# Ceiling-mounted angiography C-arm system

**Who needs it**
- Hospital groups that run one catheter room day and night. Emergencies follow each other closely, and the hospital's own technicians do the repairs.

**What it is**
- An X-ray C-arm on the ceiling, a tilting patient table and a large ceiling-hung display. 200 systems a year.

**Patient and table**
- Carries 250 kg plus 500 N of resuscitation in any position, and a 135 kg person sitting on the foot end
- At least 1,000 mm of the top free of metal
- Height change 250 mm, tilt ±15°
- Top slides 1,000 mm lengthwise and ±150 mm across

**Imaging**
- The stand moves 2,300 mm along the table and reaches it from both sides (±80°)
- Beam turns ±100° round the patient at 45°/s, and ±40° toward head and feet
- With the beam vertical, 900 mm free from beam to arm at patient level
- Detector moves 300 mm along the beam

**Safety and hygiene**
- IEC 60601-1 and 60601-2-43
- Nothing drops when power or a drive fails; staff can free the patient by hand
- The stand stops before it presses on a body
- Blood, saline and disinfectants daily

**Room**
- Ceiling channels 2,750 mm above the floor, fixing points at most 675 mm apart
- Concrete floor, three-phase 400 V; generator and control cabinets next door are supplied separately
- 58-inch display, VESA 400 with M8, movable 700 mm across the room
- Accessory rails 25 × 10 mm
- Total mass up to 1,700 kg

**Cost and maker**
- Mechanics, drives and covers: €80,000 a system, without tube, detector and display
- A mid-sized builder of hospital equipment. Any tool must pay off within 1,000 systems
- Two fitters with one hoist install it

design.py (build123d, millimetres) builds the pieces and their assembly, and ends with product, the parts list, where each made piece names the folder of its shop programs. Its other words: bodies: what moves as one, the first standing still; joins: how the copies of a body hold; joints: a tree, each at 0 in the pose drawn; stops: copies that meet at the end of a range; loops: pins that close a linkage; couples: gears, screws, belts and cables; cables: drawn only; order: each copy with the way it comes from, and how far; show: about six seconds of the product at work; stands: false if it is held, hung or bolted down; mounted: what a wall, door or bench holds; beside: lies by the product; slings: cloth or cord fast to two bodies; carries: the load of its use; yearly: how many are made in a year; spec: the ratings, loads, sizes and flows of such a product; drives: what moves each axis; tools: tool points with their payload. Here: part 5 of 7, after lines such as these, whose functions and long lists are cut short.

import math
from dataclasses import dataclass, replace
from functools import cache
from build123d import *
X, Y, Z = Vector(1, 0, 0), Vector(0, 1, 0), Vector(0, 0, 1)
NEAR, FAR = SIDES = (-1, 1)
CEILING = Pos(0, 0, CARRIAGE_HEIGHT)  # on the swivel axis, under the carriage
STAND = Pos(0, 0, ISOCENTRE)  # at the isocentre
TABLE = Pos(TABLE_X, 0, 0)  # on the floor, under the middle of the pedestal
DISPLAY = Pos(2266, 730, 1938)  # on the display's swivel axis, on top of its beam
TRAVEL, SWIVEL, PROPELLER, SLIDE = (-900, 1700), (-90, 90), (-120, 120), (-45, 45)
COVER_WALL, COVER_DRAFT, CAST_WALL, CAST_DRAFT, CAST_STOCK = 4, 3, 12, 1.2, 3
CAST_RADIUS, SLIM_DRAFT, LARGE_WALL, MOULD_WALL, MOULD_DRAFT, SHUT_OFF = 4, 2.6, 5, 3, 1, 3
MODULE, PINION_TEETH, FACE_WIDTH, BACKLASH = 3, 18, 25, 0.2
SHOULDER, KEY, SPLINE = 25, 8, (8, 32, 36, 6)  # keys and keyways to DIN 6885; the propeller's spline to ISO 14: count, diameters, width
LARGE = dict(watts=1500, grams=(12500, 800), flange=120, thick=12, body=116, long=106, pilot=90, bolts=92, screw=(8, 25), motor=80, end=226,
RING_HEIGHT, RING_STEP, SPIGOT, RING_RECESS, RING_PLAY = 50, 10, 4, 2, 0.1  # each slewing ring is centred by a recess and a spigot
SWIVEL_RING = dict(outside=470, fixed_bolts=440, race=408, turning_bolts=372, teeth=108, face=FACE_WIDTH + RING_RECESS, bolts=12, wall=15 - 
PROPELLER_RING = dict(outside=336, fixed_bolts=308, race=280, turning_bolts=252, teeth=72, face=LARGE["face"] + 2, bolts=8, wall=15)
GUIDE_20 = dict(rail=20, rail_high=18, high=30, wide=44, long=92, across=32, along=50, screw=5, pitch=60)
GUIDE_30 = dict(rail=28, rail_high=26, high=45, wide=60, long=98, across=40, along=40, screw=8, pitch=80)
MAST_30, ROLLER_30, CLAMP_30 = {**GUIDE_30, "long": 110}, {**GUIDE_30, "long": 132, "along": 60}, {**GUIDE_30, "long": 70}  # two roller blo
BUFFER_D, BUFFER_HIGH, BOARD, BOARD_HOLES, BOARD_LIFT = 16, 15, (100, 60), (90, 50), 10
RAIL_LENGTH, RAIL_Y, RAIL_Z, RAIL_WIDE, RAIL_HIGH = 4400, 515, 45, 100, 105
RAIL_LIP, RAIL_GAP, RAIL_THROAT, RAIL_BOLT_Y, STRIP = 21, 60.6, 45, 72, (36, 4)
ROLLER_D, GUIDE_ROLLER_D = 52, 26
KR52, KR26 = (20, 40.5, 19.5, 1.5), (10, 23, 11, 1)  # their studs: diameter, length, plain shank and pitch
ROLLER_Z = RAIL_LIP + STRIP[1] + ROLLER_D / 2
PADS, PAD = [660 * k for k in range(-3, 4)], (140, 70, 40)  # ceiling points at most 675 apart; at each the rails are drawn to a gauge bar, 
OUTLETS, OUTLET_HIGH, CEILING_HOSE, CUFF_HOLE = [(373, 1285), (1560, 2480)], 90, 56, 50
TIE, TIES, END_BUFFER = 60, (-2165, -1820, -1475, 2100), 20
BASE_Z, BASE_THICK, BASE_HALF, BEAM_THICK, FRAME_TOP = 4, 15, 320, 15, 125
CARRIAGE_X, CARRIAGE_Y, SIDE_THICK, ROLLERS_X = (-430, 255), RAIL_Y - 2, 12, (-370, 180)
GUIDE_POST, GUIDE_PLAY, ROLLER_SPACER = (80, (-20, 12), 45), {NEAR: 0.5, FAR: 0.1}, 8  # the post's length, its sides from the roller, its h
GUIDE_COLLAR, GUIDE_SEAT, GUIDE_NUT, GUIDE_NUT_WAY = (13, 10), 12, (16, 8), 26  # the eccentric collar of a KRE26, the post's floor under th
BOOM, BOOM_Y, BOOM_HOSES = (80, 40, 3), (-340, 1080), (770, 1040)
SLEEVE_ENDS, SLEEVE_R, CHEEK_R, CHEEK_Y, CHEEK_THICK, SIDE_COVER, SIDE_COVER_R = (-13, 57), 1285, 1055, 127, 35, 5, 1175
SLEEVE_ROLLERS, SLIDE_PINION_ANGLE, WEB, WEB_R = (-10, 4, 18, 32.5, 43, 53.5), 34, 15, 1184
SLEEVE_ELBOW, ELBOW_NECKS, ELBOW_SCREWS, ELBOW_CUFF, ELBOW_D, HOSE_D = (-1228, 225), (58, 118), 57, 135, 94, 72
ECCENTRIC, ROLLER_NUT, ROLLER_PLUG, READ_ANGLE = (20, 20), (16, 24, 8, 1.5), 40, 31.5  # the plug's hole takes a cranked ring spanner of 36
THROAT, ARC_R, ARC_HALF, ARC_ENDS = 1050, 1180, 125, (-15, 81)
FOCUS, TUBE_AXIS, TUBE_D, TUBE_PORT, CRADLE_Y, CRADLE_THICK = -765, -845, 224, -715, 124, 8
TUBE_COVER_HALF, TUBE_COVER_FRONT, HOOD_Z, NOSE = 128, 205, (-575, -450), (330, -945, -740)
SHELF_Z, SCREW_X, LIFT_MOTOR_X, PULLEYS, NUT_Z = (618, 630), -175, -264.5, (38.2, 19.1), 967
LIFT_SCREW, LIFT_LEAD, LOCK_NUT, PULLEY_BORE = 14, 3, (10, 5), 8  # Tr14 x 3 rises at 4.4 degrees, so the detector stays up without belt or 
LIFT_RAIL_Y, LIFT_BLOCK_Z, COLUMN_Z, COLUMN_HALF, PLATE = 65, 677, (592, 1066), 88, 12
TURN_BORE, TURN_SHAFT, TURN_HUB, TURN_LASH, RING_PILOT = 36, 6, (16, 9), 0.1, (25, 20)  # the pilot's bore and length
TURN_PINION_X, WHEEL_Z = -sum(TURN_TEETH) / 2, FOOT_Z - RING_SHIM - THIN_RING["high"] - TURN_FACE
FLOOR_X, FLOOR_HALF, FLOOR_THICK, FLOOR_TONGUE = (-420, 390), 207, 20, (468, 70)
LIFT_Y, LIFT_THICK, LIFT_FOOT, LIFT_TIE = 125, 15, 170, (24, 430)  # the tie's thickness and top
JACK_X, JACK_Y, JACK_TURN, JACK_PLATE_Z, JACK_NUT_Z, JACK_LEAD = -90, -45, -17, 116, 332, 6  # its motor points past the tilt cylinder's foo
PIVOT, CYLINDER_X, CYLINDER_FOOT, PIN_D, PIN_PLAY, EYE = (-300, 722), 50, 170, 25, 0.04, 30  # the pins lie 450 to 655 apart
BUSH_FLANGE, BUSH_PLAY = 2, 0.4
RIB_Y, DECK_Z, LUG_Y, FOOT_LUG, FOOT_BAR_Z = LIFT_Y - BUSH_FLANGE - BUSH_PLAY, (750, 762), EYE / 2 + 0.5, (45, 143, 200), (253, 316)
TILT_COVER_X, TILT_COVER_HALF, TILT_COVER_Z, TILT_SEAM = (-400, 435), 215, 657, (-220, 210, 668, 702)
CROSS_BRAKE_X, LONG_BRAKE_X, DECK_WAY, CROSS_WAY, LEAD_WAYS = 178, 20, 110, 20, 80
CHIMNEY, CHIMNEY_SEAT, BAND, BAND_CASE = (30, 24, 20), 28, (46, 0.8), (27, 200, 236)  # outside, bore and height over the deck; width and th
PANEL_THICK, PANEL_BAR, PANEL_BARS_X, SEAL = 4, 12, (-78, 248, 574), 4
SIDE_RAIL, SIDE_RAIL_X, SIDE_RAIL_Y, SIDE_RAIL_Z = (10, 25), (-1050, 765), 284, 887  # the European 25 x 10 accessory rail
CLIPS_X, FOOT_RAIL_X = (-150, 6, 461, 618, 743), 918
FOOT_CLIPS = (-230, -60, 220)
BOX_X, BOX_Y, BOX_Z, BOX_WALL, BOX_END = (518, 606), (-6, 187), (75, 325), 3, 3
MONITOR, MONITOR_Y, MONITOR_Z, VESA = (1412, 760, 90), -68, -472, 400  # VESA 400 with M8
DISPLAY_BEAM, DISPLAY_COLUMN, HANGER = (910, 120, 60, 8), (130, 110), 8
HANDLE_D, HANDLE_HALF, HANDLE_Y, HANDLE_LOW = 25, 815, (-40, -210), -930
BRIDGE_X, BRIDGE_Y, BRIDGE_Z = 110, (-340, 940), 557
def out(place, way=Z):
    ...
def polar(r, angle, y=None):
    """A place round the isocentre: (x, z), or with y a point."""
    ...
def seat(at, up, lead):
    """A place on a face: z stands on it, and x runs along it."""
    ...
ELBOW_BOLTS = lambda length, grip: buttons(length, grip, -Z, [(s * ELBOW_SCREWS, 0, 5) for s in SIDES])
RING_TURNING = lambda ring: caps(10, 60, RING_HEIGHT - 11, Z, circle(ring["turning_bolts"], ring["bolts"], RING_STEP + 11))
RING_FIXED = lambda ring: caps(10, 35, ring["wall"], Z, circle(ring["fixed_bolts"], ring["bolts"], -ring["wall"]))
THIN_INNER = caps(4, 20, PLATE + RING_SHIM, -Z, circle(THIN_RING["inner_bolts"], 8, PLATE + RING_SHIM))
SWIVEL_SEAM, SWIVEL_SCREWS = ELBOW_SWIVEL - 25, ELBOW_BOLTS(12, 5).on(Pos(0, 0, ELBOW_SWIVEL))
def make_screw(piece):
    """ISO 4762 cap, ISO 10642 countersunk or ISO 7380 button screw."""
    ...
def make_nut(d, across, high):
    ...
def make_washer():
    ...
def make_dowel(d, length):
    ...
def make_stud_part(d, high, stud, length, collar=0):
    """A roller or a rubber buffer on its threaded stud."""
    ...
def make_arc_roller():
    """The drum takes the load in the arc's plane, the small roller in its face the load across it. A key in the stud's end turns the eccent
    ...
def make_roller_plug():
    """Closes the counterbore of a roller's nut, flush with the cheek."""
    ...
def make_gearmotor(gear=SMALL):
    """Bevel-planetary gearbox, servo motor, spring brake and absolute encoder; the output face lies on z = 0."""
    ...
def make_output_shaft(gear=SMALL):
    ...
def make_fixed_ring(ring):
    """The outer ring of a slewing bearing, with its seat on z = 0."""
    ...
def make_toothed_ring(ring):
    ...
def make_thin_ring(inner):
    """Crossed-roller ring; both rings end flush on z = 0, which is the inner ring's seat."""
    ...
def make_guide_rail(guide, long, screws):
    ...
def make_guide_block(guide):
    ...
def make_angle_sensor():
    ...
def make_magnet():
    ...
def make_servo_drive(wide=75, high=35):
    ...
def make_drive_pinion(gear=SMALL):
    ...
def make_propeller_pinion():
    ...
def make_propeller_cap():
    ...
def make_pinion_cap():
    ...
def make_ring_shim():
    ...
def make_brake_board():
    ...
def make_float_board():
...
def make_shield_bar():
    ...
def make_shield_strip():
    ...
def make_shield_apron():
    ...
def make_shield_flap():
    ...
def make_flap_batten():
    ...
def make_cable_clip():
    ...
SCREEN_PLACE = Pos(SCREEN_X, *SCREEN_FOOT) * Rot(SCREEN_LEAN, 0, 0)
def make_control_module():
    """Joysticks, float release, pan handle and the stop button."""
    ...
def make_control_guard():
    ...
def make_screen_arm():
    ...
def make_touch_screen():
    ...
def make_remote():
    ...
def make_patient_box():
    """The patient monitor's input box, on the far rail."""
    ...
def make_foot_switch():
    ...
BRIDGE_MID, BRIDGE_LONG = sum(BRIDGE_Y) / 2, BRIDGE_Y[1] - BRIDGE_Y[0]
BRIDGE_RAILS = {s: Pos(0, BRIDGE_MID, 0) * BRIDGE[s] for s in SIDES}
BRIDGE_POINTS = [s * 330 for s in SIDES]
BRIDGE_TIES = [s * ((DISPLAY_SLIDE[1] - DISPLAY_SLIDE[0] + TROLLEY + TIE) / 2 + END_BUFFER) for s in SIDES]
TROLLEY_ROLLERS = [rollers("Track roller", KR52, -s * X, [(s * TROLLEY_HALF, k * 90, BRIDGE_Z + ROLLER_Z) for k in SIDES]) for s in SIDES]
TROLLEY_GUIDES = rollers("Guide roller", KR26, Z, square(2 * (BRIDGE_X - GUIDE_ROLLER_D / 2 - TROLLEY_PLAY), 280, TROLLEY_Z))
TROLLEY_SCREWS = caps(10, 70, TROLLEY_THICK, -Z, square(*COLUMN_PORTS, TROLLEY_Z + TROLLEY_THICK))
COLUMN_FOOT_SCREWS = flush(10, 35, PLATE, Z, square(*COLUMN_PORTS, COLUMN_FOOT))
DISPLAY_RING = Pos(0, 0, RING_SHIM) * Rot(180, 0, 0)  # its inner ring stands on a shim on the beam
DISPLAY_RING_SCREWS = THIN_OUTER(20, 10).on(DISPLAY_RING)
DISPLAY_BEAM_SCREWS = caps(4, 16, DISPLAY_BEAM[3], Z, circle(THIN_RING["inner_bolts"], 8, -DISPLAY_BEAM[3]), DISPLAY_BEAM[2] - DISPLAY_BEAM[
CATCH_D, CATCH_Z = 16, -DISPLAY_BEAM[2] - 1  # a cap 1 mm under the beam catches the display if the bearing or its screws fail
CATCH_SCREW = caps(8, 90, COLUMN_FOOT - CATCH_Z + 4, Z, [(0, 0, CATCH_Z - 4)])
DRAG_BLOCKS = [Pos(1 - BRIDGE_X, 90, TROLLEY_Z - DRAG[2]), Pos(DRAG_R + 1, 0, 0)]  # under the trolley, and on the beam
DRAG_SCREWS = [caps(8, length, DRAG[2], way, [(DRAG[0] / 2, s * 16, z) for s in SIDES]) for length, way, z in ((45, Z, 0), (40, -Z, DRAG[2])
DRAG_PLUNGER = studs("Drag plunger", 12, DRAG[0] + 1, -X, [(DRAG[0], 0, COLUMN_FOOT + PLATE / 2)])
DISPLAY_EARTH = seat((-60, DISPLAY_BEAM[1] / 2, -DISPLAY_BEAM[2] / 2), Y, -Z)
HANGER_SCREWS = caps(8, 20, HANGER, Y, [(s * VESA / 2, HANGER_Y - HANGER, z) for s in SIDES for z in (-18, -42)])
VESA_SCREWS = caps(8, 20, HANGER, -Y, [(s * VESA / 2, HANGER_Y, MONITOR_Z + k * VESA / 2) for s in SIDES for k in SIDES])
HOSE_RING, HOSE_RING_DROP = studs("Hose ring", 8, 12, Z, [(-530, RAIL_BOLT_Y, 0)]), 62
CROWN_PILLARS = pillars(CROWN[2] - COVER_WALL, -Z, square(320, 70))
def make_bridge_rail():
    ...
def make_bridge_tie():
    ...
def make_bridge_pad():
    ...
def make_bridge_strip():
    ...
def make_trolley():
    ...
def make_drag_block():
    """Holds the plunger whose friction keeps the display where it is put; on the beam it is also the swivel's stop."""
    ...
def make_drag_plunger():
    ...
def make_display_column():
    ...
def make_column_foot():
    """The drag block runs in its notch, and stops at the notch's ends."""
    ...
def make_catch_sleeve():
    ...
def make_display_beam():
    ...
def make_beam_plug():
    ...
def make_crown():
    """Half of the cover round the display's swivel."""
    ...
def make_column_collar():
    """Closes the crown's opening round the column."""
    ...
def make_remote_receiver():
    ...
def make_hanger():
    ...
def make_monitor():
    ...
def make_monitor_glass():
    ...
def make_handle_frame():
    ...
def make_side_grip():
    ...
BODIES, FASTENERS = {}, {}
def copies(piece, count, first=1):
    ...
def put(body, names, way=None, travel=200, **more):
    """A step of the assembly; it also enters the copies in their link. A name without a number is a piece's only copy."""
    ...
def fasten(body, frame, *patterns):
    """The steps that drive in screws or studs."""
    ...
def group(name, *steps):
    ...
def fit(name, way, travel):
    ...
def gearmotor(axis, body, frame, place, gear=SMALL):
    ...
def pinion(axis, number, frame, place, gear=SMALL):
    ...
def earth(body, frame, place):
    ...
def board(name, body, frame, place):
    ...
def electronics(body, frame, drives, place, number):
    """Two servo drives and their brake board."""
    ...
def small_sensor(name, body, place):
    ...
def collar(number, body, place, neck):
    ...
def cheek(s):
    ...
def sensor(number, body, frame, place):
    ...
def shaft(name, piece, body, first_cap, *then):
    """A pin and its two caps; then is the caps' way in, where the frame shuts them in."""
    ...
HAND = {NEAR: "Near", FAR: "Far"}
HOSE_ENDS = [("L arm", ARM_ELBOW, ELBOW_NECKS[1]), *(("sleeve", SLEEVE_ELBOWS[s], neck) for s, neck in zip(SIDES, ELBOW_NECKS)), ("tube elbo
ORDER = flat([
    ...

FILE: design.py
    group("beam",
          put("L arm", "L arm beam"), put("L arm", "Swivel stop-3", Z, 60), fasten("L arm", STAND, SWIVEL_STOP_SCREWS.on(ARM_STOP)),
          put("L arm", "Sensor magnet-1", Z, 30), put(("carriage", "L arm"), ["Swivel ring", "Swivel toothed ring"], Z),
          fasten("L arm", CEILING, RING_TURNING(SWIVEL_RING).on(SWIVEL_SEAT)), electronics("L arm", STAND, ARM_DRIVES, ARM_BOARD, 2), earth("L arm", STAND, ARM_EARTH), put("L arm", copies("Joint dowel", 2), -X, 40)),
    fit("beam", -Z, 200), fasten("carriage", CEILING, RING_FIXED(SWIVEL_RING).on(SWIVEL_SEAT)),
    fasten("L arm", STAND, HUB_COVER[0]), put("L arm", "Hub cover", -Z, 300), fasten("L arm", STAND, HUB_COVER[1]), put("L arm", "Hose cuff-3", out(HUB_CUFF), 20),
    put("L arm", "L arm post", -X), fasten("L arm", STAND, JOINT_SCREWS),
    gearmotor("Propeller", "L arm", STAND, PROPELLER_MOTOR, LARGE), pinion("Propeller", 1, STAND, PROPELLER_MOTOR, LARGE), sensor(2, "L arm", STAND, PROPELLER_SEAT),
    group("hub", put("sleeve", "Propeller hub"), put("sleeve", "Sensor magnet-2", -X, 30), put(("L arm", "sleeve"), ["Propeller ring", "Propeller toothed ring"], -X), fasten("sleeve", STAND, PROP_RING_SCREWS),
          [put("sleeve", copies("Hub dowel", 2, 2 + s), s * Y, 40) for s in SIDES]),
    fit("hub", X, 200), fasten("L arm", STAND, RING_FIXED(PROPELLER_RING).on(PROPELLER_SEAT)),
    cheek(FAR),
    group("arc",
          put("arc", "Arc"), put("arc", "Arc track-1", -Y, 60), put("arc", "Arc track-2", Y, 60), put("arc", "Toothed rim", polar(1, SLIDE_PINION_ANGLE, 0), 60), fasten("arc", STAND, RIM_SCREWS.on(RIM_PLACE)),
          put("arc", "Position tape", polar(1, sum(ARC_ENDS) / 2, 0), 100), put("arc", copies("Joint dowel", 2, 3), out(ARC_LOW), 40), put("arc", copies("Joint dowel", 2, 5), X, 40),
          put("arc", "Tube arm", out(ARC_LOW)), fasten("arc", STAND, TUBE_ARM_SCREWS), put("arc", "Arc guard", path=[[round(v, 2) for v in out(ARC_LOW) * 15], [-200, 0, 0]])),
    fit("arc", -Y, 400),
    group("sleeve body", put("sleeve", "Sleeve body"), gearmotor("Slide", "sleeve", STAND, SLIDE_MOTOR), pinion("Slide", 3, STAND, SLIDE_ROTOR),
          put("sleeve", "Read head", -Y, 150), fasten("sleeve", STAND, READ_HEAD_SCREWS.on(READ_HEAD)), earth("sleeve", STAND, SLEEVE_EARTH)),
    put(None, "@sleeve body", path=[[round(v, 2) for v in polar(30, SLIDE_PINION_ANGLE, 0)], [0, -400, 0]]), fasten("sleeve", STAND, CHEEK_SCREWS[FAR]),
    cheek(NEAR), fasten("sleeve", STAND, CHEEK_SCREWS[NEAR]), [put("sleeve", copies("Roller plug", len(SLEEVE_ROLLERS), first), s * Y, 20) for s, first in ((FAR, 1), (NEAR, 1 + len(SLEEVE_ROLLERS)))],
    put("sleeve", "End wiper", out(SLEEVE_END[0], X), 250), [put("sleeve", f"{HAND[s]} end cover", out(END_COVER), 120) for s in SIDES], fasten("sleeve", STAND, END_SCREWS(END_PAD + END_WIPER).on(SLEEVE_END[0])),
    put("sleeve", "Rim wiper", -Y), put("sleeve", "Track wiper", Y), fasten("sleeve", STAND, END_SCREWS(WIPER).on(SLEEVE_END[1])),
    put("arc", "Cable clamp", X), fasten("arc", STAND, CLAMP_SCREWS),
    [[put("arc", f"{HAND[s]} cradle", X), fasten("arc", STAND, CRADLE_SCREWS[s]), put("arc", f"Balance weight-{1 + (s > 0)}", Z), fasten("arc", STAND, WEIGHT_SCREWS[s]),
      earth("arc", STAND, TUBE_EARTH) if s == FAR else []] for s in (FAR, NEAR)],
    put("arc", "X-ray tube", Z, 300), fasten("arc", STAND, list(TUBE_SCREWS.values())), put("arc", "Collimator", Z), fasten("arc", STAND, COLLIMATOR_SCREWS),

    group("detector head",
          put("arc", "Detector bracket"), fasten("arc", STAND, [TIE_STUD.on(p) for p in TIE_MOUNTS]),
          group("lift drive", put("arc", "Shelf"), put("arc", "Screw support", Z, 60), fasten("arc", STAND, SUPPORT_SCREWS),
                group("lift screw", put("column", "Nut block"), put(("lift screw", "column"), ["Lift screw", "Lift nut"], Z, 450), fasten("column", STAND, NUT_SCREWS)), fit("lift screw", Z, 100),
                put("lift screw", "Lock nut", -Z, 40),
                put(("arc", "lift motor"), ["Lift servo", "Lift servo shaft"], Z, 60), put("arc", copies("Washer", 4), -Z, 20), fasten("arc", STAND, LIFT_MOTOR_SCREWS),
                put("lift screw", "Screw pulley", -Z, 40), put("lift motor", "Motor pulley", -Z, 40), put("arc", "Lift belt", in_place="wound")),
          fit("lift drive", -X, 200), fasten("arc", STAND, SHELF_SCREWS),
          group("column", put("column", "Column plate"), put("column", copies("Lift rail", 2), -X), fasten("column", STAND, [LIFT_RAIL_SCREWS.on(p) for p in LIFT_RAIL_PLACES]),
                put("arc", copies("Lift block", 2), -Z, 150), fasten("column", STAND, LIFT_STOP_SCREWS)),
          fit("column", X, 100), fasten("arc", STAND, [LIFT_BLOCK_SCREWS.on(p) for p in LIFT_BLOCK_PLACES]), fasten("column", STAND, TONGUE_SCREWS),
          electronics("arc", STAND, HEAD_DRIVES, HEAD_BOARD, 3)),
    fit("detector head", X, 300), fasten("arc", STAND, BRACKET_SCREWS),
    group("turntable",
          put("detector", "Flat detector"), put("detector", "Turn wheel", Z, 40), put(("detector", "column"), ["Thin outer ring-1", "Thin inner ring-1"], Z, 40), fasten("detector", STAND, DETECTOR_SCREWS, DETECTOR_COVER[0]),
          put("detector", "Detector cover", Z), fasten("detector", STAND, DETECTOR_COVER[1])),
    group("foot", put("column", "Foot plate"), put("column", "Ring pilot", -Z, 40), put("column", "Ring shim-1", -Z, 30)), fit("foot", -Z, 60), fasten("column", STAND, FOOT_SCREWS), put(("column", "turn rotor"), ["Turn gearmotor", "Turn gearmotor shaft"], Z, 60), fasten("column", STAND, TURN_MOTOR_SCREWS),
    put("turn rotor", "Turn pinion", -Z, 40), put("turn rotor", "Set screw", out(TURN_ROTOR, -X), 20), fit("turntable", -Z, 100), fasten("column", STAND, THIN_INNER.on(THIN_RING_PLACE)),
    group("sensor cover", put("detector", "Sensor cover"), put("detector", "Detector guard", Z, 60)), fit("sensor cover", -Z, 100), fasten("detector", STAND, SENSOR_COVER_SCREWS),
    put("column", "Turntable cover", X, 350), fasten("column", STAND, TURNTABLE_SCREWS, COLUMN_COVER[0]), put("column", "Column cover", X), fasten("column", STAND, COLUMN_COVER[1]),
    put("arc", "Far head cover", Y), put("arc", "Cover tie", -Y, 300), fasten("arc", STAND, HEAD_COVER_SCREWS[FAR]), put("arc", "Near head cover", -Y), fasten("arc", STAND, HEAD_COVER_SCREWS[NEAR]),
    [[put("arc", f"{HAND[s]} tube cover", s * Y), fasten("arc", STAND, TUBE_COVER_SCREWS[s])] for s in SIDES],
    put("arc", "Nose", X), fasten("arc", STAND, NOSE_SCREWS), group("hood", put("arc", "Hood"), put("arc", "Beam window", Z, 30), put("arc", "Tube guard", -Z, 150)), fit("hood", Z, 200), fasten("arc", STAND, HOOD_SCREWS),
    put("arc", "Arm lid", out(LID_PLACE), 50), fasten("arc", STAND, LID_SCREWS.on(LID_PLACE)), put(("arc", "tube elbow"), ["Elbow swivel", "Swivel flange"], Y), fasten("arc", STAND, TUBE_ELBOW_SCREWS),
    put("tube elbow", "Short elbow-2", Y), fasten("tube elbow", STAND, SWIVEL_SCREWS.on(SWIVELLED)),
    [[put("sleeve", f"Side cover-{1 + (s > 0)}", s * Y), fasten("sleeve", STAND, SIDE_COVER_SCREWS[s]), put("sleeve", elbow, s * Y), fasten("sleeve", STAND, SLEEVE_ELBOW_SCREWS[s])] for s, elbow in zip(SIDES, ("Short elbow-1", "Long elbow-2"))],
    put("sleeve", "Grip", Y), fasten("sleeve", STAND, GRIP_SCREWS.on(GRIP)),
    fasten("L arm", STAND, [POST_COVER[s][0] for s in SIDES], REAR_COVER[0]),
    group("near arm cover", put("L arm", "Near L arm cover"), put("L arm", "Long elbow-1", -Y), fasten("L arm", STAND, ELBOW_BOLTS(16, 5 + LARGE_WALL).on(ARM_ELBOW)), put("L arm", copies("Elbow nut", 2), Y, 30)),
    fit("near arm cover", -Y, 300), put("L arm", "Far L arm cover", Y, 300), fasten("L arm", STAND, [[POST_COVER[s][1], BEAM_COVER[s]] for s in SIDES], RELEASE_BUTTON),
    put("L arm", "Rear cover", -X), fasten("L arm", STAND, REAR_COVER[1]), [collar(k, *end) for k, end in enumerate(HOSE_ENDS, 1)],

    put("frame", copies("Bridge pad", 4), -Z),
    group("bridge", put("frame", copies("Bridge rail", 2)), put("frame", copies("Bridge strip", 4), Y, 1400),
          group("trolley", put("trolley", "Trolley"), fasten("trolley", DISPLAY, TROLLEY_ROLLERS, TROLLEY_GUIDES),
                put("trolley", "Drag block-1", -Z, 60), fasten("trolley", DISPLAY, DRAG_SCREWS[0].on(DRAG_BLOCKS[0]))),
          fit("trolley", -Y, 600), fasten("trolley", DISPLAY, DRAG_PLUNGER.on(DRAG_BLOCKS[0])),
          [[group(f"bridge tie {k}", put("frame", f"Bridge tie-{k}"), fasten("frame", DISPLAY, END_BUFFERS(BRIDGE_X).on(Pos(0, BRIDGE_MID + y, BRIDGE_Z + ROLLER_Z) * Rot(0, 0, -90 * s)))), fit(f"bridge tie {k}", s * Y, 120)]
           for k, s, y in zip((1, 2), SIDES, BRIDGE_TIES)], fasten("frame", DISPLAY, [TIE_SCREWS(BRIDGE_TIES).on(p) for p in BRIDGE_RAILS.values()])),
    fit("bridge", -Z, 200), fasten("frame", DISPLAY, [RAIL_SCREWS(BRIDGE_POINTS).on(p) for p in BRIDGE_RAILS.values()], HOSE_RING.on(BRIDGE_RAILS[FAR])),
    group("display",
          put("display", "Display beam"), put("display", "Handle frame", -Y, 300), put("display", copies("Side grip", 2), -Y),
          put("display", "Beam plug-1", -X, 40), put("display", "Beam plug-2", X, 40), earth("display", DISPLAY, DISPLAY_EARTH), put("display", "Remote receiver", -Y, 20),
          put("display", "Drag block-2", Z, 60), fasten("display", DISPLAY, DRAG_SCREWS[1].on(DRAG_BLOCKS[1])), put("display", "Ring shim-2", Z, 30),
          group("display column", put("trolley", "Column foot"), put("trolley", "Display column", Z), fasten("trolley", DISPLAY, COLUMN_FOOT_SCREWS), put("trolley", "Column collar", Z, 560),
                put(("trolley", "display"), ["Thin outer ring-2", "Thin inner ring-2"], -Z, 60), fasten("trolley", DISPLAY, DISPLAY_RING_SCREWS)), fit("display column", Z, 100),
          fasten("display", DISPLAY, DISPLAY_BEAM_SCREWS), put("trolley", "Catch sleeve", -Z, 100), put("trolley", "Shaft cap-7", -Z, 30), fasten("trolley", DISPLAY, CATCH_SCREW),
          fasten("display", DISPLAY, DRAG_PLUNGER.on(DRAG_BLOCKS[1]))),
    fit("display", -Z, 200), fasten("trolley", DISPLAY, TROLLEY_SCREWS),
    fasten("display", DISPLAY, CROWN_PILLARS[0]), [put("display", f"Crown-{k}", path=[[s * 70, 0, 0], [0, 0, 120]]) for k, s in zip((1, 2), SIDES)], fasten("display", DISPLAY, CROWN_PILLARS[1]),
    put("display", copies("Hanger", 2), -Y), fasten("display", DISPLAY, HANGER_SCREWS), put("display", ["Monitor", "Monitor glass"], -Y, 300), fasten("display", DISPLAY, VESA_SCREWS),

    group("table base", put("frame", "Floor plate"), put("frame", "Mast", Z), put("frame", copies("Skirt block", 4), Z)), fit("table base", Z, 100),
    fasten("frame", TABLE, LOWER_STOP), put("frame", ["Bus gland", *copies("Cable gland", len(GLANDS))], Z, 30), earth("frame", TABLE, FLOOR_EARTH), put("frame", copies("Jack post", 4), Z),
    group("jack", put("frame", "Jack plate"), gearmotor("Jack", "frame", TABLE, JACK * JACK_MOTOR), put("frame", "Thrust bearing", Z, 80), fasten("frame", TABLE, THRUST_SCREWS.on(JACK))),
    fit("jack", Z, 500), fasten("frame", TABLE, JACK_SCREWS.on(JACK)),
    put("frame", copies("Mast rail", 2), -X, 60), fasten("frame", TABLE, [MAST_RAIL_SCREWS.on(p) for p in MAST_RAILS]),
    [put("table lift", [f"Mast block-{k}", f"Mast block-{k + 2}"], Z, 420) for k in (1, 2)], electronics("frame", TABLE, TABLE_DRIVES, TABLE_BOARD, 4),
    fasten("frame", TABLE, ROOF_PILLARS[0]), put("frame", "Drip roof", Z), fasten("frame", TABLE, ROOF_PILLARS[1]),
    group("lift frame", put("table lift", "Near lift side"), put("table lift", ["Nut plate", *copies("Foot bar", 2)], Y), put("table lift", copies("Foot lug", 2), Z), put("table lift", "Far lift side", Y),
          earth("table lift", TABLE, LIFT_EARTH), put(("jack rotor", "table lift"), ["Jack screw", "Jack nut"], -Z, 450), fasten("table lift", TABLE, JACK_NUT_SCREWS)),
    fit("lift frame", Z, 450), put("table lift", "Lift tie", -X), fasten("table lift", TABLE, [MAST_BLOCK_SCREWS.on(p) for p in MAST_BLOCKS], list(LIFT_TIE_SCREWS.values())), fasten("frame", TABLE, UPPER_STOPS),
    put(("cylinder", "rod"), ["Tilt cylinder", "Tilt cylinder rod"], Z, 500), shaft("foot", "Cylinder pin-1", "table lift", 3),
    put("frame", "Skirt", Z, 800), fasten("frame", TABLE, [SKIRT_SCREW.on(p) for p in SKIRT_BLOCKS]), put("frame", "Outlet hood", Z), fasten("frame", TABLE, OUTLET_SCREWS),
    group("shell", put("table lift", "Bellows ring"), put("table lift", "Bellows", Z, 400), put("table lift", "Bellows clamp", Z, 400), fasten("table lift", TABLE * SLOPE, BELLOWS_SCREWS),
          put("table lift", "Pedestal shell", Z, 500), put("table lift", "Toe guard", -Z, 40)), fit("shell", Z, 700), fasten("table lift", TABLE, RING_SCREWS),
    group("bellows frame", put("tilt", "Bellows frame"), put("tilt", copies("Frame post", 4), Z), fasten("tilt", TABLE, FRAME_SCREWS)), fit("bellows frame", Z, 200),
    group("tilt frame", put("tilt", "Deck"), put("tilt", [*copies("Rib", 2), *copies("Rod lug", 2)], -Z), put("tilt", "Cross stop", Z), put("tilt", "Pivot bush-1", -Y, 40), put("tilt", "Pivot bush-2", Y, 40),
          put("tilt", "Chimney", Z, 40), earth("tilt", TABLE, DECK_EARTH), small_sensor("Tilt sensor", "tilt", TILT_SENSOR), small_sensor("Level switch", "tilt", LEVEL_SWITCH), board("Float board", "tilt", TABLE, FLOAT_BOARD)),
    fit("tilt frame", Z, 200), fasten("tilt", TABLE, POST_SCREWS), shaft("pivot", "Pivot shaft", "table lift", 1), shaft("head", "Cylinder pin-2", "tilt", 5, [450, 0, 0]),
    put("tilt", "Tilt cover", Z), fasten("tilt", TABLE, TILT_COVER_SCREWS), put("tilt", [*copies("Cross rail", 2), "Brake rail"], Z, 60), fasten("tilt", TABLE, [CROSS_RAIL_SCREWS.on(p) for p in (*CROSS_RAILS, CROSS_BRAKE)]),
    put("cross", [*copies("Cross block", 2), "Cross brake"], -Y, 480),
    group("tray", put("cross", "Float tray"), put("cross", [*copies("Tray post", 4), *copies("Rail tunnel", 6)], Z), fasten("cross", TABLE, TRAY_SCREWS)), fit("tray", Z, 200),
    fasten("tilt", TABLE, [pad.on(CROSS_STOP_PLACE) for pad in CROSS_BUFFERS]), put("cross", ["Band case", "Slot band"], Z, 120),
    group("cross plate", put("cross", "Cross plate"), put("cross", copies("Stop post", 2), -Z), put("cross", "Long post", Z), fasten("cross", TABLE, [pad.on(LONG_POST_PLACE) for pad in LONG_BUFFERS]),
          put("cross", [*copies("Long block", 4), *copies("Long brake", 2)], Z, 100), fasten("cross", TABLE, [BLOCK_SCREWS.on(p) for p in (*LONG_BLOCKS, *LONG_BRAKES)]),
          [small_sensor(f"Float sensor-{k}", "cross", p) for k, p in enumerate(FLOAT_SENSORS, 1)]),
    fit("cross plate", Z, 200), fasten("cross", TABLE, [CROSS_BLOCK_SCREWS.on(p) for p in CROSS_RAILS], BLOCK_SCREWS.on(CROSS_BRAKE), TRAY_POST_SCREWS, CASE_SCREWS),
    group("top", put("top", "End tie"), [[put("top", f"{HAND[s]} top beam", -X)] for s in SIDES], fasten("top", TABLE, END_TIE_SCREWS),
          put("top", copies("Long rail", 2), -Z, 100), fasten("top", TABLE, [LONG_RAIL_SCREWS.on(p) for p in LONG_RAILS.values()])),
    fit("top", X, 1600), put("top", copies("Long lug", 2), -Y, 60), fasten("top", TABLE, [LUG_SCREWS.on(p) for p in LONG_LUGS], [HARNESS_STUD.on(p) for p in HARNESS_RINGS]), earth("top", TABLE, TOP_EARTH),
    put("top", "Tabletop", Z), fasten("top", TABLE, TOP_SCREWS), put("top", copies("Panel bar", 3), Z), put("top", "Deck panel", Z), fasten("top", TABLE, DECK_PANEL_SCREWS(PANEL_BARS_X)),
    put("top", "Foot deck", Z), fasten("top", TABLE, FOOT_DECK_SCREWS), put("top", "Joint seal", in_place="poured"), put("top", "Mattress", Z),
    [[put("top", copies("Rail post", 8, 1 + 8 * (s > 0)), s * Y, 40), put("top", f"Side rail-{1 + (s > 0)}", s * Y, 40), fasten("top", TABLE, RAIL_POSTS[s])] for s in SIDES],
    put("top", copies("Rail post", 2, 17), X, 80), put("top", "Foot rail", X, 40), fasten("top", TABLE, FOOT_RAIL_SCREWS),
    put("top", ["Control module", "Control guard"], -X, 800), put("top", "Rail clamp", -X, 300),
    [put("top", f"Cable clip-{k}", X, 1000) for k in (1, 2)], put("top", ["Screen arm", "Touch screen", "Remote control"], X, 800), [put("top", f"Cable clip-{k}", X, 400) for k in (3, 4, 5)],
    [put("top", f"Cable clip-{k}", Y, 600) for k in (6, 7, 8)], put("top", "Patient box", X, 800),
    group("shield", put("top", "Shield bar"), put("top", ["Shield strip", "Shield apron"], -Y), fasten("top", TABLE, STRIP_SCREWS, APRON_SCREWS, FLAP_PILLARS[0]), put("top", "Shield flap", -Y),
          fasten("top", TABLE, FLAP_PILLARS[1]), put("top", "Flap batten", -Y)),
    fit("shield", -Y, 200), fasten("top", TABLE, BAR_SCREWS, CLAMP_KNOB),
    put("frame", "Box bracket", X), put("frame", "Bracket grommet", X, 20), fasten("frame", TABLE, BOX_BRACKET_SCREWS, BOX_PILLARS[0]),
    put("frame", "Bracket block", X, 60), fasten("frame", TABLE, BRACKET_BLOCK_SCREWS),
    group("box", put("frame", "Connection box"), put("frame", "Grommet-4", -X, 20)), fit("box", X, 200), fasten("frame", TABLE, BOX_PILLARS[1]),
    put("frame", "Socket panel", -Y), put("frame", "Box end", Y), fasten("frame", TABLE, [PANEL_SCREWS[s] for s in SIDES]), put("frame", copies("Socket", len(SOCKETS)), -Y, 40), put("frame", "Foot switch", Z),
])


def across(x, y, z, way=Y):
    """Lays a turned piece's axis along y."""
    return Plane((x, y, z), x_dir=X, z_dir=way).location


ROTORS = [CEILING * TRAVEL_ROTOR, CEILING * SWIVEL_MOTOR, STAND * PROPELLER_MOTOR, STAND * SLIDE_ROTOR]
ARC_ROLLER_PLACES = [STAND * Plane(p, x_dir=Vector(p.X, 0, p.Z), z_dir=-s * Y).location for s in (FAR, NEAR) for p in ARC_ROLLERS[s].points]
GROMMETS = [*(CEILING * Pos(BOOM_X, y, BOOM_WAY_Z) * Rot(0, -90, 0) for y in BOOM_WAYS), TABLE * Pos(BOX_ENTRY) * Rot(0, -90, 0)]
SMALL_ROTORS = [ROTORS[k] for k in (0, 1, 3)]
LUGS_Y = (-LUG_Y - LIFT_THICK, LUG_Y)
FOOT_SWITCH = Pos(2130, -112, 0) * Rot(0, 0, 17)

if __name__ == "__main__":
    assembly = Compound(children=[
        *[CEILING * Pos(x, s * (RAIL_Y + RAIL_BOLT_Y), RAIL_TOP) * piece for piece in [make_ceiling_pad()] for s in SIDES for x in PADS],  # Ceiling pad
        CEILING * RAIL_PLACE[NEAR] * make_near_rail(),  # Near rail-1
        CEILING * RAIL_PLACE[FAR] * make_far_rail(),  # Far rail-1
        *[CEILING * Pos(sum(STRIP_X) / 2, s * (RAIL_Y + 2 + STRIP[0] / 2), LIP_TOP + z) * make_running_strip() for s in SIDES for z in (STRIP[1] / 2, RAIL_GAP - STRIP[1] / 2)],  # Running strip
        *[CEILING * Pos(LIMIT_X + end, s * (RAIL_Y + RAIL_THROAT), AXLE_Z) * Rot(0, 0, 90 - 90 * s) * make_limit_cam() for s, end in zip(SIDES, TRAVEL)],  # Limit cam
        *[CEILING * Pos(x, 0, AXLE_Z) * Rot(0, 0, 180 * (x > 0)) * piece for piece in [make_rail_tie()] for x in TIES],  # Rail tie
        *[CEILING * Pos(x, y, RAIL_TOP + PAD[2]) * make_ceiling_outlet() for x, y in OUTLETS],  # Ceiling outlet
        CEILING * make_travel_rack(),  # Travel rack-1
        CEILING * make_carriage_base(),  # Carriage base-1
        *[CEILING * Pos(x, 0, 0) * make_cross_beam() for x in (CARRIAGE_X[0] - BEAM_THICK, CARRIAGE_X[1])],  # Cross beam
        *[CEILING * Pos(0, y, 0) * make_carriage_side() for y in (-CARRIAGE_Y, SIDE_Y)],  # Carriage side
        *[CEILING * p * make_guide_post() for p in GUIDE_PLACES],  # Guide post
        *[CEILING * p * Pos(0, 0, GUIDE_SEAT) * make_nut(KR26[0], *GUIDE_NUT) for p in GUIDE_PLACES],  # Guide nut
        CEILING * TRAVEL_MOTOR * make_motor_plate(),  # Motor plate-1
        *[CEILING * across(x, s * SIDE_Y, AXLE_Z, -s * Y) * make_roller_spacer() for s in SIDES for x in ROLLERS_X],  # Roller spacer
        *[CEILING * across(x, s * (SIDE_Y - ROLLER_SPACER), AXLE_Z, -s * Y) * make_nut(20, 30, 18) for s in SIDES for x in ROLLERS_X],  # Roller nut

        CEILING * make_belly_cover(),  # Belly cover-1
        CEILING * make_hose_boom(),  # Hose boom-1
        CEILING * make_boom_lid(),  # Boom lid-1
        *[p * make_hose_cuff() for p in (*(CEILING * Pos(BOOM_MID, y, 0) * Rot(180, 0, 0) for y in BOOM_HOSES), STAND * HUB_CUFF)],  # Hose cuff
        CEILING * make_fascia(),  # Fascia-1
        CEILING * TRAVEL_MOTOR * make_gearmotor(),  # Travel gearmotor-1
        ROTORS[0] * make_output_shaft(),  # Travel gearmotor shaft-1
        CEILING * SWIVEL_MOTOR * make_gearmotor(),  # Swivel gearmotor-1
        ROTORS[1] * make_output_shaft(),  # Swivel gearmotor shaft-1
        STAND * PROPELLER_MOTOR * make_gearmotor(LARGE),  # Propeller gearmotor-1
        ROTORS[2] * make_output_shaft(LARGE),  # Propeller gearmotor shaft-1
        STAND * SLIDE_MOTOR * make_gearmotor(),  # Slide gearmotor-1
        ROTORS[3] * make_output_shaft(),  # Slide gearmotor shaft-1
        TABLE * JACK * JACK_MOTOR * make_gearmotor(),  # Jack gearmotor-1
        TABLE * JACK * JACK_MOTOR * make_output_shaft(),  # Jack gearmotor shaft-1
        *[p * Pos(0, 0, SHOULDER) * piece for piece in [make_drive_pinion()] for p in SMALL_ROTORS],  # Drive pinion
        *[p * Pos(0, 0, SHOULDER + FACE_WIDTH) * make_pinion_cap() for p in SMALL_ROTORS],  # Pinion cap
        ROTORS[2] * Pos(0, 0, SHOULDER) * make_propeller_pinion(),  # Propeller pinion-1
        ROTORS[2] * Pos(0, 0, SHOULDER + LARGE["face"]) * make_propeller_cap(),  # Propeller cap-1
        CEILING * SWIVEL_SEAT * make_fixed_ring(SWIVEL_RING),  # Swivel ring-1
        CEILING * SWIVEL_SEAT * make_toothed_ring(SWIVEL_RING),  # Swivel toothed ring-1
        *[p * make_swivel_stop() for p in (*(CEILING * place for place in CARRIAGE_STOPS), STAND * ARM_STOP)],  # Swivel stop
        STAND * PROPELLER_SEAT * make_fixed_ring(PROPELLER_RING),  # Propeller ring-1
        STAND * PROPELLER_SEAT * make_toothed_ring(PROPELLER_RING),  # Propeller toothed ring-1
        *[p * make_angle_sensor() for p in (CEILING * SWIVEL_SENSOR, STAND * PROPELLER_SEAT)],  # Angle sensor
        *[p * Pos(0, 0, RING_HEIGHT + RING_STEP - SPIGOT - 5) * make_magnet() for p in (CEILING * SWIVEL_SEAT, STAND * PROPELLER_SEAT)],  # Sensor magnet
        *[frame * p * piece for piece in [make_servo_drive()] for frame, places in ((CEILING, CARRIAGE_DRIVES), (STAND, ARM_DRIVES), (STAND, HEAD_DRIVES), (TABLE, TABLE_DRIVES)) for p in places],  # Servo drive
        *[p * Pos(0, 0, BOARD_LIFT) * make_brake_board() for p in (CEILING * CARRIAGE_BOARD, STAND * ARM_BOARD, STAND * HEAD_BOARD, TABLE * TABLE_BOARD)],  # Brake board
        STAND * make_l_arm_beam(),  # L arm beam-1
        STAND * make_l_arm_post(),  # L arm post-1
        *[STAND * Plane(p - way * 15, z_dir=way).location * make_dowel(10, 30) for points, way in ((JOINT_DOWELS, X), (TUBE_ARM_DOWELS, out(ARC_LOW)), (BRACKET_DOWELS, X)) for p in points],  # Joint dowel
        STAND * make_l_arm_cover(NEAR),  # Near L arm cover-1
        STAND * make_l_arm_cover(FAR),  # Far L arm cover-1
        STAND * make_hub_cover(),  # Hub cover-1
        STAND * make_rear_cover(),  # Rear cover-1
        *[STAND * p * piece for piece in [make_long_elbow()] for p in (ARM_ELBOW, SLEEVE_ELBOWS[FAR])],  # Long elbow
        *[STAND * p * piece for piece in [make_short_elbow()] for p in (SLEEVE_ELBOWS[NEAR], TUBE_CUFF)],  # Short elbow
        *[STAND * p * Pos(0, 0, neck) * make_hose_collar() for _, p, neck in HOSE_ENDS],  # Hose collar
        STAND * TUBE_ELBOW * make_elbow_swivel(),  # Elbow swivel-1
        STAND * SWIVELLED * make_swivel_flange(),  # Swivel flange-1
        *[STAND * ARM_ELBOW * Pos(s * ELBOW_SCREWS, 0, -LARGE_WALL - 4.7) * make_nut(5, 8, 4.7) for s in SIDES],  # Elbow nut
        STAND * make_propeller_hub(),  # Propeller hub-1
        *[STAND * across(p.X, p.Y - 20, p.Z) * make_dowel(12, 40) for s in SIDES for p in HUB_DOWELS[s]],  # Hub dowel
        STAND * make_cheek(NEAR),  # Near cheek-1
        STAND * make_cheek(FAR),  # Far cheek-1
        STAND * make_sleeve_body(),  # Sleeve body-1
        *[STAND * Pos(0, y, 0) * piece for piece in [make_side_cover()] for y in (0, CHEEK_OUT + SLEEVE_OUT)],  # Side cover
        STAND * END_COVER * make_end_cover(NEAR),  # Near end cover-1
        STAND * END_COVER * make_end_cover(FAR),  # Far end cover-1
        STAND * SLEEVE_END[0] * make_end_wiper(),  # End wiper-1
        STAND * SLEEVE_END[1] * make_track_wiper(),  # Track wiper-1
        STAND * SLEEVE_END[1] * make_rim_wiper(),  # Rim wiper-1
        STAND * GRIP * make_grip(),  # Grip-1
        STAND * READ_HEAD * make_read_head(),  # Read head-1
        STAND * make_arc(),  # Arc-1
        *[STAND * turn * make_arc_track() for turn in (Location((0, 0, 0), polar(1, sum(ARC_ENDS) / 2, 0), 180), Location())],  # Arc track
        STAND * RIM_PLACE * make_toothed_rim(),  # Toothed rim-1
        STAND * make_position_tape(),  # Position tape-1
        STAND * make_tube_arm(),  # Tube arm-1
        STAND * ARC_LOW * make_arc_guard(),  # Arc guard-1
        STAND * LID_PLACE * make_arm_lid(),  # Arm lid-1
        STAND * make_cable_clamp(),  # Cable clamp-1
        STAND * make_cradle(NEAR),  # Near cradle-1
        STAND * make_cradle(FAR),  # Far cradle-1
        *[STAND * Pos(0, y, 0) * make_balance_weight() for y in (WEIGHT_THICK - 2 * (CRADLE_Y - CRADLE_THICK), 0)],  # Balance weight
        STAND * make_x_ray_tube(),  # X-ray tube-1
        STAND * make_collimator(),  # Collimator-1
        STAND * make_tube_cover(NEAR),  # Near tube cover-1
        STAND * make_tube_cover(FAR),  # Far tube cover-1
        STAND * make_hood(),  # Hood-1
        STAND * make_tube_guard(),  # Tube guard-1
        STAND * Pos(0, 0, HOOD_Z[1]) * make_beam_window(),  # Beam window-1
        STAND * make_nose(),  # Nose-1
        STAND * make_detector_bracket(),  # Detector bracket-1
        *[STAND * p * make_ring_holder(12, TIE_DROP, TIE_STUD.d, TIE_STUD.length) for p in TIE_MOUNTS],  # Cable tie
        STAND * make_shelf(),  # Shelf-1
        STAND * make_head_cover(NEAR),  # Near head cover-1
        STAND * make_head_cover(FAR),  # Far head cover-1
        STAND * across(HEAD_PILLAR[0], -SHELF_HALF, HEAD_PILLAR[1]) * make_cover_tie(),  # Cover tie-1
        *[STAND * p * make_guide_rail(GUIDE_20, LIFT_RAIL, LIFT_RAIL_SCREWS) for p in LIFT_RAIL_PLACES],  # Lift rail
        *[STAND * p * make_guide_block(GUIDE_20) for p in LIFT_BLOCK_PLACES],  # Lift block
        STAND * Pos(SCREW_X, 0, 0) * make_lift_screw(),  # Lift screw-1
        STAND * Pos(SCREW_X, 0, LOCK_NUT_Z) * make_nut(LOCK_NUT[0], 16, LOCK_NUT[1] - 0.05),  # Lock nut-1
        STAND * make_lift_nut(),  # Lift nut-1
        STAND * make_nut_block(),  # Nut block-1
        STAND * make_screw_support(),  # Screw support-1
        STAND * make_small_servo(),  # Lift servo-1
        STAND * Pos(LIFT_MOTOR_X, 0, 0) * make_servo_shaft(),  # Lift servo shaft-1
        *[STAND * Pos(p) * make_washer() for p in LIFT_MOTOR_SCREWS.points],  # Washer
        STAND * Pos(SCREW_X, 0, PULLEY_Z) * make_pulley(PULLEYS[0], PULLEY_BORE),  # Screw pulley-1
        STAND * Pos(LIFT_MOTOR_X, 0, PULLEY_Z) * make_pulley(PULLEYS[1], PULLEY_BORE),  # Motor pulley-1
        STAND * make_belt(),  # Lift belt-1
        STAND * make_column_plate(),  # Column plate-1
        STAND * make_column_cover(),  # Column cover-1
        STAND * make_foot_plate(),  # Foot plate-1
        STAND * Pos(0, 0, COLUMN_Z[0] - RING_PILOT[1]) * make_ring_pilot(),  # Ring pilot-1
        STAND * make_turntable_cover(),  # Turntable cover-1
        STAND * make_turn_motor(),  # Turn gearmotor-1
        STAND * TURN_ROTOR * make_turn_shaft(),  # Turn gearmotor shaft-1
        STAND * TURN_ROTOR * make_turn_pinion(),  # Turn pinion-1
        STAND * TURN_ROTOR * Plane((-4.5 - TURN_SHAFT / 2, 0, SET_SCREW_Z), z_dir=-X).location * make_set_screw(),  # Set screw-1
        STAND * Pos(0, 0, WHEEL_Z) * make_turn_wheel(),  # Turn wheel-1
        *[p * make_thin_ring(False) for p in (STAND * THIN_RING_PLACE, DISPLAY * DISPLAY_RING)],  # Thin outer ring
        *[p * make_thin_ring(True) for p in (STAND * THIN_RING_PLACE, DISPLAY * DISPLAY_RING)],  # Thin inner ring
        *[p * make_ring_shim() for p in (STAND * THIN_RING_PLACE, DISPLAY * DISPLAY_RING)],  # Ring shim
        STAND * make_flat_detector(),  # Flat detector-1
        STAND * make_detector_cover(),  # Detector cover-1
        STAND * make_sensor_cover(),  # Sensor cover-1
        STAND * make_detector_guard(),  # Detector guard-1
        TABLE * make_floor_plate(),  # Floor plate-1
        *[TABLE * Pos(p) * make_cable_gland() for p in GLANDS],  # Cable gland
        TABLE * Pos(BUS_GLAND) * make_bus_gland(),  # Bus gland-1
        *[p * make_grommet() for p in GROMMETS],  # Grommet
        TABLE * Pos(FLOOR_TONGUE[0] + BRACKET_THICK, 0, BOX_WAY) * Rot(0, 90, 0) * make_grommet(BRACKET_THICK),  # Bracket grommet-1
        TABLE * make_mast(),  # Mast-1
        *[TABLE * p * make_skirt_block() for p in SKIRT_BLOCKS],  # Skirt block
        TABLE * make_skirt(),  # Skirt-1
        TABLE * make_drip_roof(),  # Drip roof-1
        *[TABLE * Pos(JACK_X + p.X, JACK_Y + p.Y, FLOOR_THICK) * make_jack_post() for p in JACK_SCREWS.points],  # Jack post
        TABLE * JACK * make_jack_plate(),  # Jack plate-1
        TABLE * JACK * make_thrust_bearing(),  # Thrust bearing-1
        TABLE * JACK * JACK_MOTOR * make_jack_screw(),  # Jack screw-1
        TABLE * make_jack_nut(),  # Jack nut-1
        *[TABLE * p * piece for piece in [make_guide_rail(MAST_30, MAST_RAIL, MAST_RAIL_SCREWS)] for p in MAST_RAILS],  # Mast rail
        *[TABLE * p * piece for piece in [make_guide_block(MAST_30)] for p in MAST_BLOCKS],  # Mast block
        TABLE * make_lift_side(NEAR),  # Near lift side-1
        TABLE * make_lift_side(FAR),  # Far lift side-1
        TABLE * make_nut_plate(),  # Nut plate-1
        TABLE * make_lift_tie(),  # Lift tie-1
        *[TABLE * Pos(CYLINDER_X + s * (FOOT_LUG[0] + PLATE / 2), 0, 0) * make_foot_bar() for s in SIDES],  # Foot bar
        *[TABLE * Pos(CYLINDER_X, y, 0) * make_foot_lug() for y in LUGS_Y],  # Foot lug
        TABLE * Pos(CYLINDER_X, 0, CYLINDER_FOOT) * make_cylinder_body(),  # Tilt cylinder-1
        TABLE * Pos(CYLINDER_X, 0, PIVOT[1]) * make_cylinder_rod(),  # Tilt cylinder rod-1
        TABLE * across(PIVOT[0], -PIVOT_HALF, PIVOT[1]) * make_pivot_shaft(),  # Pivot shaft-1
        *[TABLE * across(x, -half, z) * make_cylinder_pin() for x, z, half in (SHAFTS["foot"], SHAFTS["head"])],  # Cylinder pin
        *[p * make_shaft_cap() for p in (*(TABLE * across(x, s * half, z, s * Y) for x, z, half in SHAFTS.values() for s in SIDES), DISPLAY * Pos(0, 0, CATCH_Z - 4))],  # Shaft cap
        *[TABLE * across(PIVOT[0], s * (RIB_Y + BUSH_FLANGE), PIVOT[1], -s * Y) * make_pivot_bush() for s in SIDES],  # Pivot bush
        TABLE * make_pedestal_shell(),  # Pedestal shell-1
        TABLE * make_toe_guard(),  # Toe guard-1
        TABLE * SLOPE * make_bellows_ring(),  # Bellows ring-1
        TABLE * SLOPE * make_bellows_clamp(),  # Bellows clamp-1
        TABLE * make_bellows(),  # Bellows-1
        TABLE * make_outlet_hood(),  # Outlet hood-1
        TABLE * make_box_bracket(),  # Box bracket-1
        TABLE * make_bracket_block(),  # Bracket block-1
        TABLE * make_connection_box(),  # Connection box-1
        TABLE * make_socket_panel(),  # Socket panel-1
        TABLE * make_box_end(),  # Box end-1
        *[TABLE * across(BOX_MID[0] + x, BOX_Y[0] - BOX_END, BOX_MID[1] + z, -Y) * make_socket() for x, z in SOCKETS],  # Socket
        TABLE * make_deck(),  # Deck-1
        *[TABLE * Pos(0, y, 0) * make_rib() for y in (-RIB_Y, RIB_Y - LIFT_THICK)],  # Rib
        *[TABLE * Pos(CYLINDER_X, y, 0) * make_rod_lug() for y in LUGS_Y],  # Rod lug
        *[TABLE * Pos(x, y, TILT_COVER_Z + COVER_WALL) * make_frame_post() for x, y in FRAME_POSTS],  # Frame post
        TABLE * make_bellows_frame(),  # Bellows frame-1
        TABLE * make_tilt_cover(),  # Tilt cover-1
        TABLE * CROSS_STOP_PLACE * make_cross_stop(),  # Cross stop-1
        TABLE * seat((DECK_WAY, 0, DECK_Z[1] + CHIMNEY[2]), -Z, X) * make_chimney(),  # Chimney-1
        *[TABLE * p * make_stop_post() for p in STOP_POSTS],  # Stop post
        *[TABLE * p * make_guide_block(ROLLER_30) for p in CROSS_RAILS],  # Cross block
        TABLE * CROSS_BRAKE * make_guide_block(CLAMP_30),  # Cross brake-1
        *[TABLE * p * piece for piece in [make_guide_rail(ROLLER_30, CROSS_RAIL, CROSS_RAIL_SCREWS)] for p in CROSS_RAILS],  # Cross rail
        TABLE * CROSS_BRAKE * make_guide_rail(ROLLER_30, CROSS_RAIL, CROSS_RAIL_SCREWS),  # Brake rail-1
        *[TABLE * p * make_small_sensor() for p in FLOAT_SENSORS],  # Float sensor
        TABLE * TILT_SENSOR * make_small_sensor(),  # Tilt sensor-1
        TABLE * LEVEL_SWITCH * make_small_sensor(),  # Level switch-1
        TABLE * FLOAT_BOARD * Pos(0, 0, BOARD_LIFT) * make_float_board(),  # Float board-1
        TABLE * make_cross_plate(),  # Cross plate-1
        TABLE * LONG_POST_PLACE * make_long_post(),  # Long post-1
        *[TABLE * p * piece for piece in [make_guide_block(GUIDE_30)] for p in LONG_BLOCKS],  # Long block
        *[TABLE * p * make_guide_block(CLAMP_30) for p in LONG_BRAKES],  # Long brake
        TABLE * make_float_tray(),  # Float tray-1
        *[TABLE * Pos(x, y, TRAY_FLOOR) * make_tray_post() for x, y in TRAY_POSTS],  # Tray post
        *[TABLE * Pos(x, 0, TRAY_FLOOR) * Rot(0, 0, turn) * make_rail_tunnel() for x in ALL_RAILS_X for turn in (180, 0)],  # Rail tunnel
        TABLE * BAND_PLACE * make_band_case(),  # Band case-1
        TABLE * BAND_PLACE * make_slot_band(),  # Slot band-1
        *[TABLE * p * piece for piece in [make_guide_rail(GUIDE_30, LONG_RAIL, LONG_RAIL_SCREWS)] for p in LONG_RAILS.values()],  # Long rail
        TABLE * make_top_beam(NEAR),  # Near top beam-1
        TABLE * make_top_beam(FAR),  # Far top beam-1
        TABLE * make_end_tie(),  # End tie-1
        *[TABLE * p * make_long_lug() for p in LONG_LUGS],  # Long lug
        *[TABLE * p * make_ring_holder(HARNESS_RING, HARNESS_DROP, HARNESS_STUD.d, HARNESS_STUD.length) for p in HARNESS_RINGS],  # Harness ring
        TABLE * make_tabletop(),  # Tabletop-1
        *[TABLE * Pos(x, 0, 0) * make_panel_bar() for x in PANEL_BARS_X],  # Panel bar
        TABLE * make_deck_panel(),  # Deck panel-1
        TABLE * make_foot_deck(),  # Foot deck-1
        TABLE * make_joint_seal(),  # Joint seal-1
        TABLE * make_mattress(),  # Mattress-1
        *[TABLE * Plane(p + rail.way * SIDE_RAIL[0], z_dir=rail.way).location * make_rail_post() for rail in (*RAIL_POSTS.values(), FOOT_RAIL_SCREWS) for p in rail.points],  # Rail post

        *[TABLE * turn * make_side_rail() for turn in (Pos(0, 0, 2 * SIDE_RAIL_Z) * Rot(180, 0, 0), Location())],  # Side rail
        TABLE * make_foot_rail(),  # Foot rail-1
        *[TABLE * p * piece for piece in [make_cable_clip()] for p in (*(Pos(x, 0, 0) for x in CLIPS_X), *(Pos(FOOT_RAIL_X - SIDE_RAIL_Y, y, 0) * Rot(0, 0, 90) for y in FOOT_CLIPS))],  # Cable clip
        TABLE * make_rail_clamp(),  # Rail clamp-1
        TABLE * make_shield_bar(),  # Shield bar-1
        TABLE * make_shield_strip(),  # Shield strip-1
        TABLE * make_shield_apron(),  # Shield apron-1
        TABLE * make_shield_flap(),  # Shield flap-1
        TABLE * make_flap_batten(),  # Flap batten-1
        TABLE * make_control_module(),  # Control module-1
        TABLE * make_control_guard(),  # Control guard-1
        TABLE * make_screen_arm(),  # Screen arm-1
        TABLE * SCREEN_PLACE * make_touch_screen(),  # Touch screen-1
        TABLE * SCREEN_PLACE * make_remote(),  # Remote control-1
        TABLE * Pos(180, 0, 0) * Rot(0, 0, 180) * make_patient_box(),  # Patient box-1
        FOOT_SWITCH * make_foot_switch(),  # Foot switch-1
        *[DISPLAY * p * Pos(x, RAIL_BOLT_Y, RAIL_HIGH) * make_bridge_pad() for p in BRIDGE_RAILS.values() for x in BRIDGE_POINTS],  # Bridge pad
        *[DISPLAY * p * make_bridge_rail() for p in BRIDGE_RAILS.values()],  # Bridge rail
        *[DISPLAY * p * Pos(0, 2 + STRIP[0] / 2, RAIL_LIP + z) * make_bridge_strip() for p in BRIDGE_RAILS.values() for z in (STRIP[1] / 2, RAIL_GAP - STRIP[1] / 2)],  # Bridge strip
        *[DISPLAY * Pos(0, BRIDGE_MID + y, BRIDGE_Z + ROLLER_Z) * Rot(0, 0, -90 * s) * make_bridge_tie() for s, y in zip(SIDES, BRIDGE_TIES)],  # Bridge tie
        DISPLAY * make_trolley(),  # Trolley-1
        DISPLAY * make_display_column(),  # Display column-1
        DISPLAY * make_column_foot(),  # Column foot-1
        DISPLAY * Pos(0, 0, CATCH_Z) * make_catch_sleeve(),  # Catch sleeve-1
        DISPLAY * make_display_beam(),  # Display beam-1
        *[DISPLAY * Plane((s * DISPLAY_BEAM[0] / 2, 0, -DISPLAY_BEAM[2] / 2), x_dir=Y, z_dir=s * X).location * make_beam_plug() for s in SIDES],  # Beam plug
        *[DISPLAY * p * make_drag_block() for p in DRAG_BLOCKS],  # Drag block
        *[DISPLAY * Rot(0, 0, turn) * make_crown() for turn in (180, 0)],  # Crown
        DISPLAY * make_column_collar(),  # Column collar-1
        DISPLAY * make_remote_receiver(),  # Remote receiver-1
        *[DISPLAY * Pos(s * VESA / 2, 0, 0) * make_hanger() for s in SIDES],  # Hanger
        DISPLAY * make_monitor(),  # Monitor-1
        DISPLAY * make_monitor_glass(),  # Monitor glass-1
        DISPLAY * make_handle_frame(),  # Handle frame-1
        *[DISPLAY * turn * make_side_grip() for turn in (Pos(0, 2 * HANDLE_Y[0], 0) * Rot(0, 0, 180), Location())],  # Side grip
        *[p * make_stud_part(ROLLER_D, 24, *KR52[:2], collar=1) for p in FASTENERS["Track roller"]],  # Track roller
        *[p * make_stud_part(GUIDE_ROLLER_D, 12, *KR26[:2], collar=1) for p in FASTENERS["Guide roller"]],  # Guide roller
        *[p * make_eccentric_roller() for p in FASTENERS["Eccentric roller"]],  # Eccentric roller
        *[p * piece for piece in [make_arc_roller()] for p in ARC_ROLLER_PLACES],  # Arc roller
        *[p * Pos(0, 0, -ECCENTRIC[1] - ROLLER_NUT[2]) * make_nut(*ROLLER_NUT[:3]) for p in ARC_ROLLER_PLACES],  # Eccentric nut
        *[p * Pos(0, 0, -CHEEK_THICK) * Rot(180, 0, 0) * make_roller_plug() for p in ARC_ROLLER_PLACES],  # Roller plug
        *[p * make_stud_part(25, END_BUFFER, 8, 12) for p in FASTENERS["End buffer"]],  # End buffer
        *[p * make_stud_part(BUFFER_D, BUFFER_HIGH, 5, 8) for p in FASTENERS["Buffer"]],  # Buffer
        *[p * make_limit_switch() for p in FASTENERS["Limit switch"]],  # Limit switch
        *[p * make_drag_plunger() for p in FASTENERS["Drag plunger"]],  # Drag plunger
        *[p * make_earth_lug() for p in FASTENERS["Earth lug"]],  # Earth lug
        DISPLAY * BRIDGE_RAILS[FAR] * Pos(HOSE_RING.points[0]) * Rot(180, 0, 0) * make_ring_holder(CEILING_HOSE, HOSE_RING_DROP, HOSE_RING.d, HOSE_RING.length),  # Hose ring-1
        FASTENERS["Release button"][0] * make_release_button(),  # Release button-1
        FASTENERS["Clamp knob"][0] * make_clamp_knob(),  # Clamp knob-1
        *[p * make_screw("Button screw M5x12") for p in FASTENERS["Button screw M5x12"]],  # Button screw M5x12
        *[p * make_screw("Button screw M5x16") for p in FASTENERS["Button screw M5x16"]],  # Button screw M5x16
        *[p * make_screw("Button screw M5x20") for p in FASTENERS["Button screw M5x20"]],  # Button screw M5x20
        *[p * make_screw("Cap screw M3x6") for p in FASTENERS["Cap screw M3x6"]],  # Cap screw M3x6
        *[p * make_screw("Cap screw M3x16") for p in FASTENERS["Cap screw M3x16"]],  # Cap screw M3x16
        *[p * make_screw("Cap screw M4x8") for p in FASTENERS["Cap screw M4x8"]],  # Cap screw M4x8
        *[p * make_screw("Cap screw M4x12") for p in FASTENERS["Cap screw M4x12"]],  # Cap screw M4x12
        *[p * make_screw("Cap screw M4x16") for p in FASTENERS["Cap screw M4x16"]],  # Cap screw M4x16
        *[p * make_screw("Cap screw M4x20") for p in FASTENERS["Cap screw M4x20"]],  # Cap screw M4x20
        *[p * make_screw("Cap screw M4x30") for p in FASTENERS["Cap screw M4x30"]],  # Cap screw M4x30
        *[p * make_screw("Cap screw M5x12") for p in FASTENERS["Cap screw M5x12"]],  # Cap screw M5x12
        *[p * make_screw("Cap screw M5x20") for p in FASTENERS["Cap screw M5x20"]],  # Cap screw M5x20
        *[p * make_screw("Cap screw M5x25") for p in FASTENERS["Cap screw M5x25"]],  # Cap screw M5x25
        *[p * make_screw("Cap screw M5x45") for p in FASTENERS["Cap screw M5x45"]],  # Cap screw M5x45
        *[p * make_screw("Cap screw M6x20") for p in FASTENERS["Cap screw M6x20"]],  # Cap screw M6x20
        *[p * make_screw("Cap screw M8x16") for p in FASTENERS["Cap screw M8x16"]],  # Cap screw M8x16
        *[p * make_screw("Cap screw M8x20") for p in FASTENERS["Cap screw M8x20"]],  # Cap screw M8x20
        *[p * make_screw("Cap screw M8x25") for p in FASTENERS["Cap screw M8x25"]],  # Cap screw M8x25
        *[p * make_screw("Cap screw M8x30") for p in FASTENERS["Cap screw M8x30"]],  # Cap screw M8x30
        *[p * make_screw("Cap screw M8x35") for p in FASTENERS["Cap screw M8x35"]],  # Cap screw M8x35
        *[p * make_screw("Cap screw M8x40") for p in FASTENERS["Cap screw M8x40"]],  # Cap screw M8x40
        *[p * make_screw("Cap screw M8x45") for p in FASTENERS["Cap screw M8x45"]],  # Cap screw M8x45
        *[p * make_screw("Cap screw M8x50") for p in FASTENERS["Cap screw M8x50"]],  # Cap screw M8x50
        *[p * make_screw("Cap screw M8x55") for p in FASTENERS["Cap screw M8x55"]],  # Cap screw M8x55
        *[p * make_screw("Cap screw M8x90") for p in FASTENERS["Cap screw M8x90"]],  # Cap screw M8x90
        *[p * make_screw("Cap screw M10x16") for p in FASTENERS["Cap screw M10x16"]],  # Cap screw M10x16
        *[p * make_screw("Cap screw M10x25") for p in FASTENERS["Cap screw M10x25"]],  # Cap screw M10x25
        *[p * make_screw("Cap screw M10x35") for p in FASTENERS["Cap screw M10x35"]],  # Cap screw M10x35
        *[p * make_screw("Cap screw M10x45") for p in FASTENERS["Cap screw M10x45"]],  # Cap screw M10x45
        *[p * make_screw("Cap screw M10x60") for p in FASTENERS["Cap screw M10x60"]],  # Cap screw M10x60
